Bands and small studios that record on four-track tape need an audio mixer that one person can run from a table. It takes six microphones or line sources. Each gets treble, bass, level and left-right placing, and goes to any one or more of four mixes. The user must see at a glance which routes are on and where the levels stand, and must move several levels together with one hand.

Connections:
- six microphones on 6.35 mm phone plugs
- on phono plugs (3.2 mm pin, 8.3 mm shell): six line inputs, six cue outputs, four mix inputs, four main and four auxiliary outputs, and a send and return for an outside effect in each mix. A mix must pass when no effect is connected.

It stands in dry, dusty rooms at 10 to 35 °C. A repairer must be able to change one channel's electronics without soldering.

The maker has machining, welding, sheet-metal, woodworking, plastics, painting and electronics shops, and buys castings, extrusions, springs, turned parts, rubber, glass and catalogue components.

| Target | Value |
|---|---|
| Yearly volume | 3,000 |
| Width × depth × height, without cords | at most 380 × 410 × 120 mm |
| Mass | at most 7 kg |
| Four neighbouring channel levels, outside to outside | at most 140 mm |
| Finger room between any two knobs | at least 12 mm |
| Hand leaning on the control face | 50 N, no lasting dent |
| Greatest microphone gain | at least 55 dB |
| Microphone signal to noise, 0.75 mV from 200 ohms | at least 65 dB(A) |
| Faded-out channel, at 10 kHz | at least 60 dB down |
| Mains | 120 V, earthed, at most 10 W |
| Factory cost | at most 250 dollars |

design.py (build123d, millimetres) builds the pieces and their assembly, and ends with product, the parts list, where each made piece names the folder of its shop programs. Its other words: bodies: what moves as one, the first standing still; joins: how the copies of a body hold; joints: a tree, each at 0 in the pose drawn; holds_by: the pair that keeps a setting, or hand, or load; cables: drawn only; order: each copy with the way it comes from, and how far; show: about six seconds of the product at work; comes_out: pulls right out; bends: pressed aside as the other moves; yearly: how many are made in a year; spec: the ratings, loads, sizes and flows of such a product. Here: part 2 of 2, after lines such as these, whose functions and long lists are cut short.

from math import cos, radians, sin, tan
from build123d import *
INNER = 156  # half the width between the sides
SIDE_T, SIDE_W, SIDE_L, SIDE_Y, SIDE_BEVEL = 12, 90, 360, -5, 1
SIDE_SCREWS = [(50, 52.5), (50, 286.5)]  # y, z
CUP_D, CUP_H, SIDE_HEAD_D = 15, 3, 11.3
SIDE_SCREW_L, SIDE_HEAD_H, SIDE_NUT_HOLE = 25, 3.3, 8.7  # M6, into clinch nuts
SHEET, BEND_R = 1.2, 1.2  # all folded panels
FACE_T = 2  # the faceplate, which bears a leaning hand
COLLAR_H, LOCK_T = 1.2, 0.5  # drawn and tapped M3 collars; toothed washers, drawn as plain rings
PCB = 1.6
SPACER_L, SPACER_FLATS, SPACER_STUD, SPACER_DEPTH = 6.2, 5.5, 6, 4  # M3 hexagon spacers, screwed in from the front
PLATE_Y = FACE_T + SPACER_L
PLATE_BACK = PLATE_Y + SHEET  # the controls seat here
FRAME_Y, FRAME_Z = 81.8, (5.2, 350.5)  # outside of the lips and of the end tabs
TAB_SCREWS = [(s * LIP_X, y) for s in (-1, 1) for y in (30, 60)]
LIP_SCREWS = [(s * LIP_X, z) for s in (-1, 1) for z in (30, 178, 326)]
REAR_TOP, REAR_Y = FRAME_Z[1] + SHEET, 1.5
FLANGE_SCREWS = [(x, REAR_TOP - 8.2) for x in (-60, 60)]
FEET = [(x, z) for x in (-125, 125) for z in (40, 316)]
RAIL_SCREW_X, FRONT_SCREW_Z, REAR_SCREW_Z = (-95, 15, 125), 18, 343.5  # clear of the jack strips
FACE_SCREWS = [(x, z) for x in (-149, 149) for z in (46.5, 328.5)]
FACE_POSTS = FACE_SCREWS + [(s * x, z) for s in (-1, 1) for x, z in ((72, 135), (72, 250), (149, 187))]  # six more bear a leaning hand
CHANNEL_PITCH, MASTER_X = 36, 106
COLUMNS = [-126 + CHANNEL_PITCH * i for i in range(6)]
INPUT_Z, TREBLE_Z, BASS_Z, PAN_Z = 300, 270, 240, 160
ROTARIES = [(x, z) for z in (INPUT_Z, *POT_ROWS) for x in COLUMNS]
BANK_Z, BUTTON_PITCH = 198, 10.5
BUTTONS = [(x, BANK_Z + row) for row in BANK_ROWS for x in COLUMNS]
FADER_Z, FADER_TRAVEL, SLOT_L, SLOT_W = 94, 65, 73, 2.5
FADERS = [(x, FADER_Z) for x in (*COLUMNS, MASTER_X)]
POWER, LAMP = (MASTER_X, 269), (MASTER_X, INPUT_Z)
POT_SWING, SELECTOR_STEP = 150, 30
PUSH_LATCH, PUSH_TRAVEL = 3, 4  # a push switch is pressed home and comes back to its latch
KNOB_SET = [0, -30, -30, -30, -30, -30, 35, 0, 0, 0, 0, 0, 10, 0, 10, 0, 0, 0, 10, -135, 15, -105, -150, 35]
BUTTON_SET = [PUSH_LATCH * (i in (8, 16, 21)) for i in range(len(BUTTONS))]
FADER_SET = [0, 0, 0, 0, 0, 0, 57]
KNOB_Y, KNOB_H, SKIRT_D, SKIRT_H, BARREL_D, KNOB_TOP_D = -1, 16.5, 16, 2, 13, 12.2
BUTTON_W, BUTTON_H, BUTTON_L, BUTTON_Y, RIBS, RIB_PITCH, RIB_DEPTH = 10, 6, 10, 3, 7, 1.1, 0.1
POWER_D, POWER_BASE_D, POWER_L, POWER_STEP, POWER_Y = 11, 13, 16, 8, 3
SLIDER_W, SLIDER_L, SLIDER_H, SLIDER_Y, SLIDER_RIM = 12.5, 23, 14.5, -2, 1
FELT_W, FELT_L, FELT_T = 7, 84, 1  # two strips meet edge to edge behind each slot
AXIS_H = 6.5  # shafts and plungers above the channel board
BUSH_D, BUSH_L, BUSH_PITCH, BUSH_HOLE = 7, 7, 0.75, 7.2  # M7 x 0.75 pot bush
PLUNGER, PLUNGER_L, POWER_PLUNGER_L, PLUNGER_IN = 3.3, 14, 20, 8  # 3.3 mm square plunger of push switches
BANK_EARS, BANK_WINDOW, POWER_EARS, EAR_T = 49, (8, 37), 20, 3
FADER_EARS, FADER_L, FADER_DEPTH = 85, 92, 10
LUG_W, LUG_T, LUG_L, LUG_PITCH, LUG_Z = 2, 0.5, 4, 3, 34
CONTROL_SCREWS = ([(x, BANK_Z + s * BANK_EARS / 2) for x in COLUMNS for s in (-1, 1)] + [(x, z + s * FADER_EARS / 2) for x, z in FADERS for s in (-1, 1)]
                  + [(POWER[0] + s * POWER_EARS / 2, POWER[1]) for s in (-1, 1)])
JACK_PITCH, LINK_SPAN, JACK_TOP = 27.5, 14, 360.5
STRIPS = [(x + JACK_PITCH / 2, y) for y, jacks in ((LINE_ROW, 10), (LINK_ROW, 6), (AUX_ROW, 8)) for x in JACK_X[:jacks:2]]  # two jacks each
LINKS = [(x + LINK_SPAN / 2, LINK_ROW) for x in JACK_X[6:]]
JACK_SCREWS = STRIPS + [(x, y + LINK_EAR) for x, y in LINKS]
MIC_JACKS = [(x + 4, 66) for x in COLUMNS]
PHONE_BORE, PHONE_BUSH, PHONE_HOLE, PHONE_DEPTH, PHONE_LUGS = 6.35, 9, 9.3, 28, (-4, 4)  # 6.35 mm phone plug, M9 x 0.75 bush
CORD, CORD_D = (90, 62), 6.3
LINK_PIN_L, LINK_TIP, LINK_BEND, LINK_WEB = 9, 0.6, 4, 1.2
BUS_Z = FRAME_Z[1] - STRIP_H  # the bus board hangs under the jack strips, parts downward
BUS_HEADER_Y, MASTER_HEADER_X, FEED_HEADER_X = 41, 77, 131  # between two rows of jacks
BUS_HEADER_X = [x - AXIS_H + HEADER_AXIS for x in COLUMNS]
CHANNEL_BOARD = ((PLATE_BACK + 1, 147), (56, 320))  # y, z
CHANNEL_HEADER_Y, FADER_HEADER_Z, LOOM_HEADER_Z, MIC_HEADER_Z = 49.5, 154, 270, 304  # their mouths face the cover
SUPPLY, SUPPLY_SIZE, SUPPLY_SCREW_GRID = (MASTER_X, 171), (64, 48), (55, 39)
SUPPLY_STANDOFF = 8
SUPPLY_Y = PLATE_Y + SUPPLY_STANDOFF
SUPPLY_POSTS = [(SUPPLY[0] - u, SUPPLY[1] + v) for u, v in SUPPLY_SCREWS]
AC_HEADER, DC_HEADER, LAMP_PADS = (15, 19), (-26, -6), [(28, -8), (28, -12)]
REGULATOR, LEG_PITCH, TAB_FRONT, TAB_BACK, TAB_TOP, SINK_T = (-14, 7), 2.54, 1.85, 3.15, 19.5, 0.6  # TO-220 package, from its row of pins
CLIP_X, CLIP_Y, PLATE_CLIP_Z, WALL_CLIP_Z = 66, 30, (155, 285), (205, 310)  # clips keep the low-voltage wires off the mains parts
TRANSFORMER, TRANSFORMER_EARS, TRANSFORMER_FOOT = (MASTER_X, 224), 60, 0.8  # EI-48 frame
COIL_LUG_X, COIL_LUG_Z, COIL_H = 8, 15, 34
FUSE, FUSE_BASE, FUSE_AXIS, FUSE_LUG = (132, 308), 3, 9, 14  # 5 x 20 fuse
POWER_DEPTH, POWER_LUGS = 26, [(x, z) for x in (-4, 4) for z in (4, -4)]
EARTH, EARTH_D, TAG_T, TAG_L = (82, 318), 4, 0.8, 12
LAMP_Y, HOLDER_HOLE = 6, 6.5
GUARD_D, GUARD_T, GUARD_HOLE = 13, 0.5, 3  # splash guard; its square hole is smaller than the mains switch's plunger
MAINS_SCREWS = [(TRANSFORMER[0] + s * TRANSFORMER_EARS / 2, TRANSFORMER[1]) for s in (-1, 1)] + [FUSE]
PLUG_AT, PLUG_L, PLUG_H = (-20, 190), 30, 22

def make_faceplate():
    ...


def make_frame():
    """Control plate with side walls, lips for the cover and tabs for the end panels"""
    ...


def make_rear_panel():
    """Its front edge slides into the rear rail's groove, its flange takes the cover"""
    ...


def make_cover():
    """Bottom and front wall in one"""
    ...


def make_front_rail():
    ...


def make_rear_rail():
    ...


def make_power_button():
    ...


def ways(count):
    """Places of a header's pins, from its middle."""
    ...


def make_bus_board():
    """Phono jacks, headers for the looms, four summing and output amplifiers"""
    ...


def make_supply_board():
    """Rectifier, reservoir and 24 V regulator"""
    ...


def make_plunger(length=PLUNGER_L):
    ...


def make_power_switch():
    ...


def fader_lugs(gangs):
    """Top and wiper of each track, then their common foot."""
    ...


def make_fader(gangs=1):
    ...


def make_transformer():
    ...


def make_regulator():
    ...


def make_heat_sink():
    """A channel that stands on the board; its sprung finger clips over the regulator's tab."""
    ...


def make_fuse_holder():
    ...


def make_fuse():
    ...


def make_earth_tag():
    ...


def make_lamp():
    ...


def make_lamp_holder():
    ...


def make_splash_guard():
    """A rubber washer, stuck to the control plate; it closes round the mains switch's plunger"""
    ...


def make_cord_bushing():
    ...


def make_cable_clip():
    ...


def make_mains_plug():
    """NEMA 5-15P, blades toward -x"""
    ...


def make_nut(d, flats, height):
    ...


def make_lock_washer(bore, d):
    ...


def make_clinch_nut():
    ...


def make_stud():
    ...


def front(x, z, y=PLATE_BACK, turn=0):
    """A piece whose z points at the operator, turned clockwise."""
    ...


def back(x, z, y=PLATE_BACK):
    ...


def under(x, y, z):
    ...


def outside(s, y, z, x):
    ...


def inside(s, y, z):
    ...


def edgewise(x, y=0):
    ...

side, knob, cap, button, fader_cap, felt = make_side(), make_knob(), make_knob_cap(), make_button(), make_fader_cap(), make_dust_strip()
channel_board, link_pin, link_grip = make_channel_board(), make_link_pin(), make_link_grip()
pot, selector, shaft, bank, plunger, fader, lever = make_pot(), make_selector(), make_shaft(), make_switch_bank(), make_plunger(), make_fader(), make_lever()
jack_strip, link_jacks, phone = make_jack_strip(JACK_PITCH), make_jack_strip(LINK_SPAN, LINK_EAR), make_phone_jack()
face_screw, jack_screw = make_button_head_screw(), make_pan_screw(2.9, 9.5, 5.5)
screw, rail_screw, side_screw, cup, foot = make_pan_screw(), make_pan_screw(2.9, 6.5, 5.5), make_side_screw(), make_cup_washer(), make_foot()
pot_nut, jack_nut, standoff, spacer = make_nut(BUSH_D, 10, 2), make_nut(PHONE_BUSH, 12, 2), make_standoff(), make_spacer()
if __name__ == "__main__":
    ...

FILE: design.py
    side_nut, clip, lock_washer, jack_washer = make_clinch_nut(), make_cable_clip(), make_lock_washer(3.2, 6), make_lock_washer(9.2, 13)
    mountings = [back(*at, PLATE_BACK + t) for at, t in zip(MAINS_SCREWS, (TRANSFORMER_FOOT, TRANSFORMER_FOOT, FUSE_BASE))]

    shafts = [front(*at, turn=a) for at, a in zip(ROTARIES, KNOB_SET)]
    knobs = [at * Pos(0, 0, PLATE_BACK - KNOB_Y) for at in shafts]
    caps = [at * Pos(0, 0, KNOB_H) for at in knobs]
    plungers = [front(*at, PLATE_BACK + pressed) for at, pressed in zip(BUTTONS, BUTTON_SET)]
    buttons = [at * Pos(0, 0, PLATE_BACK - BUTTON_Y) for at in plungers]
    levers = [front(x, z - FADER_TRAVEL / 2 + level) for (x, z), level in zip(FADERS, FADER_SET)]
    assembly = Compound(children=[
        Location() * make_frame(),  # Frame-1
        front(0, 0, 0) * make_faceplate(),  # Faceplate-1
        Location() * make_rear_panel(),  # Rear panel-1
        Location() * make_cover(),  # Cover-1
        Location() * make_front_rail(),  # Front rail-1
        Location() * make_rear_rail(),  # Rear rail-1
        *[edgewise(x, SIDE_Y) * side for x in (-INNER - SIDE_T, INNER)],  # Side
        *[outside(s, *at, INNER + SIDE_T) * cup for s in (-1, 1) for at in SIDE_SCREWS],  # Cup washer
        *[outside(s, *at, INNER + SIDE_T + CUP_H) * side_screw for s in (-1, 1) for at in SIDE_SCREWS],  # Side screw
        *[inside(s, *at) * side_nut for s in (-1, 1) for at in SIDE_SCREWS],  # Side nut
        *[front(*at, FRAME_Y + SHEET) * foot for at in FEET],  # Foot
        *[at * knob for at in knobs],  # Knob
        *[at * cap for at in caps[:6]],  # Orange cap
        *[at * cap for at in caps[6:18]],  # Cream cap
        *[at * cap for at in caps[18:]],  # Yellow cap
        *[at * button for at in buttons[:6]],  # Black button
        *[at * button for at in buttons[6:12] + buttons[18:]],  # Cream button
        *[at * button for at in buttons[12:18]],  # Red button
        *[at * Pos(0, 0, PLATE_BACK - SLIDER_Y) * fader_cap for at in levers],  # Fader cap
        *[back(x + s * FELT_W / 2, z, FACE_T) * felt for s in (-1, 1) for x, z in FADERS],  # Dust strip
        front(*POWER, POWER_Y) * make_power_button(),  # Power button-1
        *[edgewise(x - AXIS_H - PCB) * channel_board for x in COLUMNS],  # Channel board
        *[front(*at) * selector for at in ROTARIES[:6]],  # Selector
        *[at * shaft for at in shafts[:6]],  # Selector shaft
        *[front(*at) * pot for at in ROTARIES[6:]],  # Pot
        *[at * shaft for at in shafts[6:]],  # Pot shaft
        *[front(*at, PLATE_Y) * pot_nut for at in ROTARIES],  # Pot nut
        *[front(x, BANK_Z) * bank for x in COLUMNS],  # Switch bank
        *[at * plunger for at in plungers],  # Switch plunger
        *[front(*at) * fader for at in FADERS[:6]],  # Fader
        *[at * lever for at in levers[:6]],  # Fader lever
        front(*FADERS[6]) * make_fader(4),  # Master fader-1
        levers[6] * lever,  # Master lever-1
        under(0, 0, BUS_Z) * make_bus_board(),  # Bus board-1
        *[Pos(*at, FRAME_Z[1]) * jack_strip for at in STRIPS],  # Jack strip
        *[Pos(*at, FRAME_Z[1]) * link_jacks for at in LINKS],  # Link jacks
        *[Pos(*at, FRAME_Z[1]) * phone for at in MIC_JACKS],  # Microphone jack
        *[Pos(*at, REAR_TOP) * jack_washer for at in MIC_JACKS],  # Jack washer
        *[Pos(*at, REAR_TOP + LOCK_T) * jack_nut for at in MIC_JACKS],  # Jack nut
        *[Pos(*at, JACK_TOP) * link_pin for at in LINKS],  # Link pin
        *[Pos(*at, JACK_TOP) * link_grip for at in LINKS],  # Link grip
        back(*SUPPLY, SUPPLY_Y) * make_supply_board(),  # Supply board-1
        back(*SUPPLY, SUPPLY_Y) * Pos(*REGULATOR, PCB) * make_regulator(),  # Regulator-1
        back(*SUPPLY, SUPPLY_Y) * Pos(*REGULATOR, PCB) * make_heat_sink(),  # Heat sink-1
        back(*TRANSFORMER) * make_transformer(),  # Transformer-1
        front(*POWER) * make_power_switch(),  # Power switch-1
        front(*POWER) * make_plunger(POWER_PLUNGER_L),  # Power plunger-1
        front(*POWER, PLATE_Y) * make_splash_guard(),  # Splash guard-1
        back(*FUSE) * make_fuse_holder(),  # Fuse holder-1
        back(*FUSE, PLATE_BACK + FUSE_AXIS) * make_fuse(),  # Fuse-1
        front(*LAMP, PLATE_Y) * make_lamp_holder(),  # Lamp holder-1
        front(*LAMP, LAMP_Y) * make_lamp(),  # Lamp-1
        back(*EARTH, PLATE_Y) * make_stud(),  # Earth stud-1
        back(*EARTH) * make_earth_tag(),  # Earth tag-1
        back(*EARTH, PLATE_BACK + TAG_T) * make_lock_washer(4.3, 8),  # Earth washer-1

        back(*EARTH, PLATE_BACK + TAG_T + LOCK_T) * make_nut(EARTH_D, 7, 3.2),  # Earth nut-1
        Pos(*CORD, REAR_TOP) * make_cord_bushing(),  # Cord bushing-1
        Pos(*PLUG_AT, 0) * make_mains_plug(),  # Mains plug-1
        *[back(CLIP_X, z) * clip for z in PLATE_CLIP_Z],  # Cable clip
        *[inside(1, CLIP_Y, z) * clip for z in WALL_CLIP_Z],  # Cable clip
        *[front(*at, PLATE_Y) * spacer for at in FACE_POSTS],  # Spacer
        *[back(*at, PLATE_Y) * standoff for at in SUPPLY_POSTS],  # Standoff
        *[front(*at, 0) * face_screw for at in FACE_SCREWS],  # Faceplate screw
        *[front(*at, PLATE_Y) * screw for at in CONTROL_SCREWS],  # Control screw
        *[back(*at, SUPPLY_Y + PCB) * screw for at in SUPPLY_POSTS],  # Supply screw
        *[at * lock_washer for at in mountings],  # Lock washer
        *[at * Pos(0, 0, LOCK_T) * screw for at in mountings],  # Mounting screw
        *[Pos(*at, REAR_TOP) * jack_screw for at in JACK_SCREWS],  # Jack screw
        *[Pos(*at, REAR_TOP) * screw for at in TAB_SCREWS],  # Panel screw
        *[back(*at, FRAME_Y + SHEET) * screw for at in LIP_SCREWS + FLANGE_SCREWS],  # Cover screw
        *[under(*at, FRAME_Z[0] - SHEET) * screw for at in TAB_SCREWS],  # Cover screw
        *[back(x, z) * rail_screw for z in (FRONT_SCREW_Z, REAR_SCREW_Z) for x in RAIL_SCREW_X],  # Rail screw
    ])


# ---------------------------------------------------------------- the product
def copies(name, count, first=1):
    return [f"{name}-{i}" for i in range(first, first + count)]


def made(folder, material, finish):
    return {"folder": folder, "material": material, "finish": finish}


def bought(name, finish, material, grams, *threads):
    part = {"bought": name, "finish": finish, "material": material, "grams": grams}
    return {**part, "threads": list(threads)} if threads else part


def thread(male, d, pitch, z0, z1, x=0, y=0):
    return {"male": male, "d": d, "pitch": pitch, "from": [x, y, z0], "to": [x, y, z1]}


def put(names, way=None, travel=30):
    step = {"put": [names] if isinstance(names, str) else names}
    return {**step, "from": way, "travel": travel} if way else step


def wire(colour, *stations, d=1.2):
    return {"d": d, "finish": f"{colour} plastic", "through": [["case", list(at), list(way)] for at, way in stations]}

def side_entry(x, z):
    """Last stations of a lead that plugs into a channel board."""
    return [((x, y, z), NY) for y in (CHANNEL_BOARD[1][0] + 10, CHANNEL_HEADER_Y)]


PX, NX, PY, NY, PZ, NZ = [1, 0, 0], [-1, 0, 0], [0, 1, 0], [0, -1, 0], [0, 0, 1], [0, 0, -1]
CHANNELS, BUSES = range(len(COLUMNS)), (1, 2, 3, 4)
SHAFTS = copies("Selector shaft", 6) + copies("Pot shaft", 18)
ROTARY_CASES = copies("Selector", 6) + copies("Pot", 18)
KNOBS, CAPS = copies("Knob", 24), copies("Orange cap", 6) + copies("Cream cap", 12) + copies("Yellow cap", 6)
KNOB_JOINTS = [f"{row} {i + 1}" for row in ("input", "treble", "bass", "pan") for i in CHANNELS]
PLUNGERS = copies("Switch plunger", 24) + ["Power plunger-1"]
PUSH_CASES = 4 * copies("Switch bank", 6) + ["Power switch-1"]
PUSH_CAPS = copies("Black button", 6) + copies("Cream button", 6) + copies("Red button", 6) + copies("Cream button", 6, 7) + ["Power button-1"]
PUSH_JOINTS = [f"channel {i + 1} bus {bus}" for bus in BUSES for i in CHANNELS] + ["power"]
LEVERS, FADER_CASES = copies("Fader lever", 6) + ["Master lever-1"], copies("Fader", 6) + ["Master fader-1"]
JACK_BODIES = copies("Jack strip", len(STRIPS)) + copies("Link jacks", len(LINKS))
DUST_STRIPS = copies("Dust strip", 2 * len(FADERS))
FADER_CAPS, FADER_JOINTS = copies("Fader cap", 7), [f"fader {i + 1}" for i in CHANNELS] + ["master"]

SELECTOR_UNIT = "rotary switch, 2 poles, 3 positions, 30 degree detents, 6 mm D-shaft"
POT_UNIT = "rotary potentiometer 9 mm, 20k linear, 300 degrees, 6 mm D-shaft"
BANK_UNIT = "bank of 4 push-push changeover switches, self-latching at 3 mm, 4 mm stroke"
POWER_UNIT = "push-push mains switch, 2 poles, 250 V 3 A, self-latching at 3 mm, 4 mm stroke"
FADER_UNIT = "slide potentiometer, 65 mm travel, 10k audio taper"
MASTER_UNIT = "slide potentiometer, 4 gangs, 65 mm travel, 10k audio taper"
BUSH_THREAD = thread(True, BUSH_D, BUSH_PITCH, 0, BUSH_L)
FADER_THREADS = [thread(False, 3, 0.5, 0, -6, y=s * FADER_EARS / 2) for s in (-1, 1)]

# Wiring: the cord; live through fuse and switch, neutral, earth; secondary; 24 V feed; lamp; master; faders; microphones; a loom to each channel
# Low-voltage leads are soldered to their lugs on the bench and end in crimped JST PH plugs, which are not drawn
# Each mains lug has its wire hooked, soldered and covered with a shrunk sleeve, which is not drawn
LUG_Y, COIL_Y, SWITCH_Y, FUSE_Y = (PLATE_BACK + depth + LUG_L for depth in (FADER_DEPTH, COIL_H, POWER_DEPTH, FUSE_BASE))
CORD_END = (*CORD, REAR_TOP - 16)
SWITCH_TAGS = [(POWER[0] + x, SWITCH_Y, POWER[1] + z) for x, z in POWER_LUGS]
PRIMARY, SECONDARY = ([(TRANSFORMER[0] + s * COIL_LUG_X, COIL_Y, TRANSFORMER[1] + up * COIL_LUG_Z) for s in (-1, 1)] for up in (1, -1))
AC_PADS, DC_PADS = ([(u + way, v) for way in places] for (u, v), places in ((AC_HEADER, ways(3)[::-2]), (DC_HEADER, ways(2))))
MASTER_TAGS, FEED_TAGS = ([(x + way, BUS_HEADER_Y, BUS_Z - PCB) for way in ways(count)] for x, count in ((MASTER_HEADER_X, 9), (FEED_HEADER_X, 2)))
AC_TAGS, DC_TAGS, LAMP_TAGS = ([(SUPPLY[0] - u, SUPPLY_Y + PCB, SUPPLY[1] + v) for u, v in pads] for pads in (AC_PADS, DC_PADS, LAMP_PADS))
PLATE_RUNS = [[((CLIP_X + 2 * (i % 4) - 3, PLATE_BACK + 2 * (i // 4 + 1), z), PZ) for z in PLATE_CLIP_Z] for i in range(11)]  # each wire's place in the clips
WALL_RUNS = [[((INNER - SHEET - 4, CLIP_Y + s, z), PZ) for z in WALL_CLIP_Z] for s in (1, -1)]
# A loom has three leads. Line (pin 1) and cue (pin 3) are each a foil-screened core, 28 AWG; their sleeved drain wires go to ground (pins 2 and 4)
# in both plugs, and the foil ends within 10 mm of the plug. Six plain cores (pins 5 to 10) carry 24 V, ground and the four buses
SCREENED_D, SIX_CORE_D, LOOM_PINS = 2, 3, ways(10)
LOOM_LEADS = [("black", LOOM_PINS[0], SCREENED_D), ("black", LOOM_PINS[2], SCREENED_D), ("grey", (LOOM_PINS[4] + LOOM_PINS[9]) / 2, SIX_CORE_D)]
WIRING = [
    {**wire("black", (CORD_END, PZ), ((*CORD, 368), PZ), ((99, 78, 393), [0.5, 1, 0]), ((108, 130, 350), NZ), ((30, 180, 70), NZ), ((*PLUG_AT, PLUG_H / 2), NX), d=CORD_D), "finish": "black rubber"},
    wire("brown", (CORD_END, NZ), ((FUSE[0], FUSE_Y, FUSE[1] + FUSE_LUG), NY), d=2),
    wire("brown", ((FUSE[0], FUSE_Y, FUSE[1] - FUSE_LUG), PY), (SWITCH_TAGS[2], NY), d=2),
    wire("brown", (SWITCH_TAGS[3], PY), (PRIMARY[1], NY), d=2),
    wire("blue", (CORD_END, NZ), (SWITCH_TAGS[0], NY), d=2),
    wire("blue", (SWITCH_TAGS[1], PY), (PRIMARY[0], NY), d=2),
    wire("green", (CORD_END, NZ), ((EARTH[0], 60, 285), NY), ((EARTH[0], PLATE_BACK + TAG_T, EARTH[1] - TAG_L + 2), NY), d=2),  # slack, so that it parts last
    *[wire("yellow", (a, PY), (b, NY)) for a, b in zip(SECONDARY, AC_TAGS)],
    *[wire(c, (a, PY), *run, (b, PZ)) for c, a, run, b in zip(("red", "black"), DC_TAGS, WALL_RUNS, FEED_TAGS)],
    *[wire(c, (a, PY), run[1], ((LAMP[0] + x, LAMP_Y + 4, LAMP[1]), NY)) for c, a, run, x in zip(("red", "black"), LAMP_TAGS, PLATE_RUNS[9:], (1.25, -1.25))],
    *[wire("grey", ((MASTER_X + lug, LUG_Y, FADER_Z + LUG_Z), PY), ((CLIP_X + 10, LUG_Y + 4, FADER_Z + LUG_Z + lug / 2), NX), *run, (tag, PZ))
      for lug, run, tag in zip(fader_lugs(4), PLATE_RUNS, MASTER_TAGS)],
    *[wire(c, ((x + lug, LUG_Y, FADER_Z + LUG_Z), PY), *side_entry(hx, FADER_HEADER_Z + way))
      for x, hx in zip(COLUMNS, BUS_HEADER_X) for c, lug, way in zip(("red", "white", "black"), fader_lugs(1), ways(3))],
    *[wire(c, ((jx + lug, jy - 6, FRAME_Z[1] - PHONE_DEPTH - LUG_L), NZ), *side_entry(hx, MIC_HEADER_Z + way))
      for (jx, jy), hx in zip(MIC_JACKS, BUS_HEADER_X) for c, lug, way in zip(("black", "white"), PHONE_LUGS, ways(2)[::-1])],
    *[wire(c, ((hx + way, BUS_HEADER_Y, BUS_Z - PCB), NZ), ((hx + 18 + way, BUS_HEADER_Y + 5, INPUT_Z), NZ), ((hx + 18 + way, 70, LOOM_HEADER_Z + 8 + 1.5 * way), [0, 1, -1]),
           *side_entry(hx, LOOM_HEADER_Z + way), d=d) for hx in BUS_HEADER_X for c, way, d in LOOM_LEADS],
]

product = {
    "name": "Six-channel four-bus audio mixer",
    "yearly": 3000,
    "pieces": {
        "Frame": made("frame", "steel DC01", "zinc steel"),
        "Faceplate": made("faceplate", "steel DC01", "#4d463f paint"),
        "Rear panel": made("rear_panel", "steel DC01", "black paint"),
        "Cover": made("cover", "steel DC01", "black paint"),
        "Front rail": made("front_rail", "aluminium 6063-T6", "#242226 paint"),
        "Rear rail": made("rear_rail", "aluminium 6063-T6", "#242226 paint"),
        "Side": made("side", "plywood", "rosewood"),
        "Knob": made("knob", "ABS", "black plastic"),
        "Orange cap": made("knob_cap", "ABS", "#f25a20 plastic"),
        "Cream cap": made("knob_cap", "ABS", "#f3dc96 plastic"),
        "Yellow cap": made("knob_cap", "ABS", "#f7b214 plastic"),
        "Black button": made("button", "ABS", "black plastic"),
        "Cream button": made("button", "ABS", "#f3dc96 plastic"),
        "Red button": made("button", "ABS", "#d8240e plastic"),
        "Fader cap": made("fader_cap", "ABS", "black plastic"),
        "Power button": made("power_button", "ABS", "black plastic"),
        "Dust strip": made("dust_strip", "felt", "black felt"),
        "Link pin": made("link_pin", "brass C260", "nickel"),
        "Link grip": made("link_grip", "PVC", "black plastic"),
        "Channel board": made("channel_board", "FR4", "green"),
        "Bus board": made("bus_board", "FR4", "green"),
        "Supply board": made("supply_board", "FR4", "green"),
        "Selector": bought(SELECTOR_UNIT, "zinc steel", "zinc", 5, BUSH_THREAD),
        "Selector shaft": bought(SELECTOR_UNIT, "aluminium", "aluminium", 2),
        "Pot": bought(POT_UNIT, "green plastic", "zinc", 4, BUSH_THREAD),
        "Pot shaft": bought(POT_UNIT, "aluminium", "aluminium", 2),
        "Switch bank": bought(BANK_UNIT, "zinc steel", "steel", 18, *[thread(False, 3, 0.5, 0, -EAR_T, y=s * BANK_EARS / 2) for s in (-1, 1)]),
        "Switch plunger": bought(BANK_UNIT, "white plastic", "acetal", 0.5),
        "Power switch": bought(POWER_UNIT, "black plastic", "steel", 12, *[thread(False, 3, 0.5, 0, -EAR_T, x=s * POWER_EARS / 2) for s in (-1, 1)]),
        "Power plunger": bought(POWER_UNIT, "white plastic", "acetal", 0.5),
        "Splash guard": bought(f"self-adhesive rubber washer {GUARD_D} x {GUARD_T}, with a {GUARD_HOLE} mm square hole", "black rubber", "rubber", 0.1),
        "Fader": bought(FADER_UNIT, "zinc steel", "steel", 18, *FADER_THREADS),
        "Fader lever": bought(FADER_UNIT, "blackened steel", "steel", 1.3),
        "Master fader": bought(MASTER_UNIT, "zinc steel", "steel", 45, *FADER_THREADS),
        "Master lever": bought(MASTER_UNIT, "blackened steel", "steel", 1.3),
        "Jack strip": bought(f"phono (RCA) jack strip, 2 jacks {JACK_PITCH} apart, insulated, screw fixing, board pins", "nickel", "PBT-GF30", 7),
        "Link jacks": bought(f"phono (RCA) jack block, 2 jacks {LINK_SPAN} apart, insulated, screw fixing, board pins", "nickel", "PBT-GF30", 6),
        "Microphone jack": bought("6.35 mm mono phone jack, insulated, solder lugs", "black plastic", "PA6", 8, thread(True, PHONE_BUSH, 0.75, 0, 5)),
        "Transformer": bought("mains transformer EI-48, 120 V to 24 V, 10 VA, with thermal fuse", "blackened steel", "steel", 330),
        "Regulator": bought("adjustable voltage regulator LM317T, TO-220, set to 24 V", "black plastic", "epoxy", 2),
        "Heat sink": bought("clip-on heat sink for TO-220 with solder tab, 25 K/W", "tin", "copper", 4),
        "Fuse holder": bought("chassis fuse holder 5 x 20, 250 V", "black plastic", "PA6", 3),
        "Fuse": bought("glass fuse 5 x 20, T 125 mA 250 V", "clear", "glass", 1),
        "Lamp": {"bought": "LED 5", "finish": "#e8c070 plastic"},
        "Lamp holder": bought("snap-in holder for a 5 mm LED", "black plastic", "PA6", 0.3),
        "Earth stud": {"bought": "STUD M4x10"},
        "Earth tag": bought("toothed earth solder tag M4", "tin", "brass", 0.5),
        "Earth nut": {"bought": "ISO4032 M4"},
        "Cord bushing": bought("strain-relief bushing, cord clamp for a 6.3 mm cord in a 12.7 mm double-D hole", "black plastic", "PA6", 2),
        "Mains plug": bought("NEMA 5-15P plug on a three-core mains cord, 125 V", "black plastic", "PVC", 40),
        "Foot": {"bought": "FOOT 20x6"},
        "Cup washer": bought("cup washer M6, black nylon", "black plastic", "PA6", 0.5),
        "Side screw": bought("ISO 7046 countersunk cross-recess screw M6x25", "zinc steel", "steel", 5, thread(True, 6, 1, -SIDE_HEAD_H, -SIDE_SCREW_L)),
        "Side nut": {"bought": "CLINCH M6"},
        "Lock washer": bought("toothed lock washer M3", "zinc steel", "steel", 0.1),
        "Earth washer": bought("toothed lock washer M4", "zinc steel", "steel", 0.1),
        "Jack washer": bought("toothed lock washer for a 9 mm bush", "zinc steel", "steel", 0.2),
        "Cable clip": bought("self-adhesive cable clip, 12 x 12", "white plastic", "PA6", 0.4),
        "Pot nut": bought("panel nut M7x0.75", "zinc steel", "steel", 0.8, thread(False, BUSH_D, BUSH_PITCH, 0, 2)),
        "Jack nut": bought("panel nut M9x0.75", "nickel", "brass", 1, thread(False, PHONE_BUSH, 0.75, 0, 2)),
        "Standoff": {"bought": f"STANDOFF M3x{SUPPLY_STANDOFF}"},
        "Spacer": bought(f"hexagon spacer M3 x {SPACER_L}, male and female", "nickel", "brass", 1.5,
                         thread(True, 3, 0.5, 0, -SPACER_STUD), thread(False, 3, 0.5, SPACER_L, SPACER_L - SPACER_DEPTH)),
        "Faceplate screw": {"bought": "ISO7380 M3x5", "finish": "zinc steel"},
        "Jack screw": {"bought": "TAPPING 2.9x9.5"},
        "Rail screw": {"bought": "TAPPING 2.9x6.5"},
        **{f"{use} screw": {"bought": "ISO7045 M3x6"} for use in ("Control", "Supply", "Mounting", "Panel", "Cover")},
    },
    "bodies": {
        "case": ["Frame-1"],
        **{name: list(parts) for name, *parts in zip(KNOB_JOINTS, SHAFTS, KNOBS, CAPS)},
        **{name: list(parts) for name, *parts in zip(PUSH_JOINTS + FADER_JOINTS, PLUNGERS + LEVERS, PUSH_CAPS + FADER_CAPS)},
        **{f"link {i}": [f"Link pin-{i}", f"Link grip-{i}"] for i in BUSES},
    },
    "joins": [
        # Standoffs, side nuts and the stud are clinched; felt, feet, clips and splash guard are self-adhesive; the lamp clicks into its holder
        *[[a, b, "press"] for a, b in zip(KNOBS + CAPS + PUSH_CAPS + FADER_CAPS, SHAFTS + KNOBS + PLUNGERS + LEVERS)],
        *[[part, f"Channel board-{i % 6 + 1}", "solder"] for i, part in enumerate(ROTARY_CASES + copies("Switch bank", 6))],
        *[[part, "Bus board-1", "solder"] for part in JACK_BODIES],
        *[[part, "Frame-1", "press"] for part in copies("Standoff", len(SUPPLY_POSTS)) + copies("Side nut", 4) + ["Earth stud-1"]],
        *[[part, "Faceplate-1", "glue"] for part in DUST_STRIPS],
        *[[part, "Cover-1", "glue"] for part in copies("Foot", 4)],
        *[[f"Link grip-{i}", f"Link pin-{i}", "overmould"] for i in BUSES],
        *[[part, "Frame-1", "glue"] for part in copies("Cable clip", 4) + ["Splash guard-1"]],
        ["Regulator-1", "Supply board-1", "solder"], ["Heat sink-1", "Supply board-1", "solder"], ["Heat sink-1", "Regulator-1", "clamp"],
        ["Lamp holder-1", "Frame-1", "snap"], ["Lamp-1", "Lamp holder-1", "press"], ["Fuse-1", "Fuse holder-1", "snap"], ["Cord bushing-1", "Rear panel-1", "snap"],
    ],
    "joints": [
        *[{"name": name, "type": "hinge", "on": "case", "moves": name, "at": [x, PLATE_BACK, z], "axis": PY, "range": [-swing - a, swing - a], "holds_by": [case, shaft]}
          for name, (x, z), a, swing, case, shaft in zip(KNOB_JOINTS, ROTARIES, KNOB_SET, 6 * [SELECTOR_STEP] + 18 * [POT_SWING], ROTARY_CASES, SHAFTS)],
        *[{"name": name, "type": "slide", "on": "case", "moves": name, "at": [x, PLATE_BACK, z], "axis": PY, "range": [-pressed, PUSH_TRAVEL - pressed], "holds_by": [case, plunger]}
          for name, (x, z), pressed, case, plunger in zip(PUSH_JOINTS, BUTTONS + [POWER], BUTTON_SET + [0], PUSH_CASES, PLUNGERS)],
        *[{"name": name, "type": "slide", "on": "case", "moves": name, "at": [x, PLATE_BACK, z], "axis": PZ, "range": [-level, FADER_TRAVEL - level], "holds_by": [case, lever]}
          for name, (x, z), level, case, lever in zip(FADER_JOINTS, FADERS, FADER_SET, FADER_CASES, LEVERS)],
        *[{"name": f"link {i}", "type": "slide", "on": "case", "moves": f"link {i}", "at": [x, y, JACK_TOP], "axis": PZ, "range": [0, LINK_PIN_L + 3], "comes_out": True,
           "holds_by": [f"Link jacks-{i}", f"Link pin-{i}"]} for i, (x, y) in zip(BUSES, LINKS)],
    ],
    "bends": [[felt, lever] for felt, lever in zip(DUST_STRIPS, 2 * LEVERS)] + [["Splash guard-1", "Power plunger-1"]],
    "cables": WIRING,
    "order": [
        put("Frame-1"),
        put(copies("Standoff", len(SUPPLY_POSTS)) + ["Earth stud-1"], NY), put(copies("Spacer", len(FACE_POSTS)), NY),
        put(copies("Side nut", 2), PX), put(copies("Side nut", 2, 3) + copies("Cable clip", 2, 3), NX), put(copies("Cable clip", 2), PY, 90),
        put(["Front rail-1", "Rear rail-1"], NY), put(copies("Rail screw", 6), PY, 90),
        *[put([case, lever], PY, 110) for case, lever in zip(FADER_CASES, LEVERS)],
        put(["Power switch-1", "Power plunger-1"], PY, 100), put(copies("Control screw", 16, 13), NY), put("Splash guard-1", NY),
        {"group": "supply", "steps": [put("Supply board-1"), put("Regulator-1", PY), put("Heat sink-1", PY)]},
        put("@supply", PY, 90), put(["Transformer-1", "Fuse holder-1", "Earth tag-1"], PY, 90),
        put(copies("Lock washer", 3) + ["Earth washer-1"], PY, 90),
        put(copies("Mounting screw", 3) + copies("Supply screw", 4) + ["Earth nut-1"], PY, 90), put("Fuse-1", PY, 90),
        put("Lamp holder-1", NY), put("Lamp-1", NY),
        *[step for i in CHANNELS for step in (
            {"group": f"channel {i + 1}", "steps": [put(f"Channel board-{i + 1}"),
                                                    *[put([case, shaft], PX) for case, shaft in zip(ROTARY_CASES[i::6], SHAFTS[i::6])],
                                                    put([f"Switch bank-{i + 1}", *PLUNGERS[i:24:6]], PX)]},
            put(f"@channel {i + 1}", PY, 100))],
        put(copies("Pot nut", 24) + copies("Control screw", 12), NY),
        # The jacks are soldered once they are screwed to the panel, which is their jig; the six looms go onto the bus board on the bench
        {"group": "rear", "steps": [put("Rear panel-1"), put(JACK_BODIES, NZ), put(copies("Jack screw", len(JACK_SCREWS)), PZ), put("Bus board-1", NZ, 40),
                                    put(copies("Microphone jack", 6), NZ), put(copies("Jack washer", 6), PZ), put(copies("Jack nut", 6), PZ)]},
        put("@rear", PY, 100), put(copies("Panel screw", 4), PZ),
        # The bushing is closed on the cord; mains and lamp lugs, which face the open bottom, are soldered, and the looms are plugged in
        put("Cord bushing-1", PZ), put("Mains plug-1", PY),
        put(PUSH_CAPS, NY),
        {"group": "face", "steps": [put("Faceplate-1"), put(DUST_STRIPS[:7], PY), put(DUST_STRIPS[7:], PY)]},
        put("@face", NY), put(copies("Faceplate screw", 4), NY),

        {"group": "knobs", "steps": [put(KNOBS), put(CAPS, NY)]}, put("@knobs", NY), put(FADER_CAPS, NY),
        put("Cover-1", PY, 90), put(copies("Cover screw", 8) + copies("Foot", 4), PY), put(copies("Cover screw", 4, 9), NZ),
        *[step for i, way in enumerate((NX, PX)) for step in (put(f"Side-{i + 1}", way), put(copies("Cup washer", 2, 2 * i + 1), way), put(copies("Side screw", 2, 2 * i + 1), way))],
        # A grip is moulded round its pin, not put on it
        *[step for i in BUSES for step in ({"group": f"link {i}", "steps": [put(f"Link pin-{i}"), put(f"Link grip-{i}", PZ)]}, put(f"@link {i}", PZ))],
    ],
    "show": [
        {"move": {"power": PUSH_TRAVEL}, "seconds": 0.3},
        {"move": {"power": PUSH_LATCH}, "seconds": 0.2},
        {"light": True, "seconds": 0.4},
        {"move": {"input 1": 30, "input 2": 60, "input 5": 30, "input 6": 30}, "seconds": 0.7},
        *[{"move": dict.fromkeys(("channel 1 bus 1", "channel 2 bus 2", "channel 6 bus 3", "channel 6 bus 4"), depth), "seconds": 0.3} for depth in (PUSH_TRAVEL, PUSH_LATCH)],
        {"move": dict(zip(FADER_JOINTS, (48, 42, 55, 36, 65, 45, -10))), "seconds": 1.5},
        {"move": {"treble 5": 90, "treble 6": -60, "bass 4": 120, "bass 6": 70, "pan 2": 250, "pan 6": -150}, "seconds": 1.2},
        {"move": {"master": -57}, "seconds": 1.3},
    ],
    "spec": {"size": [2 * (INNER + SIDE_T + CUP_H), None, None], "grams": 6600, "volts": 120, "watts": 5},
}
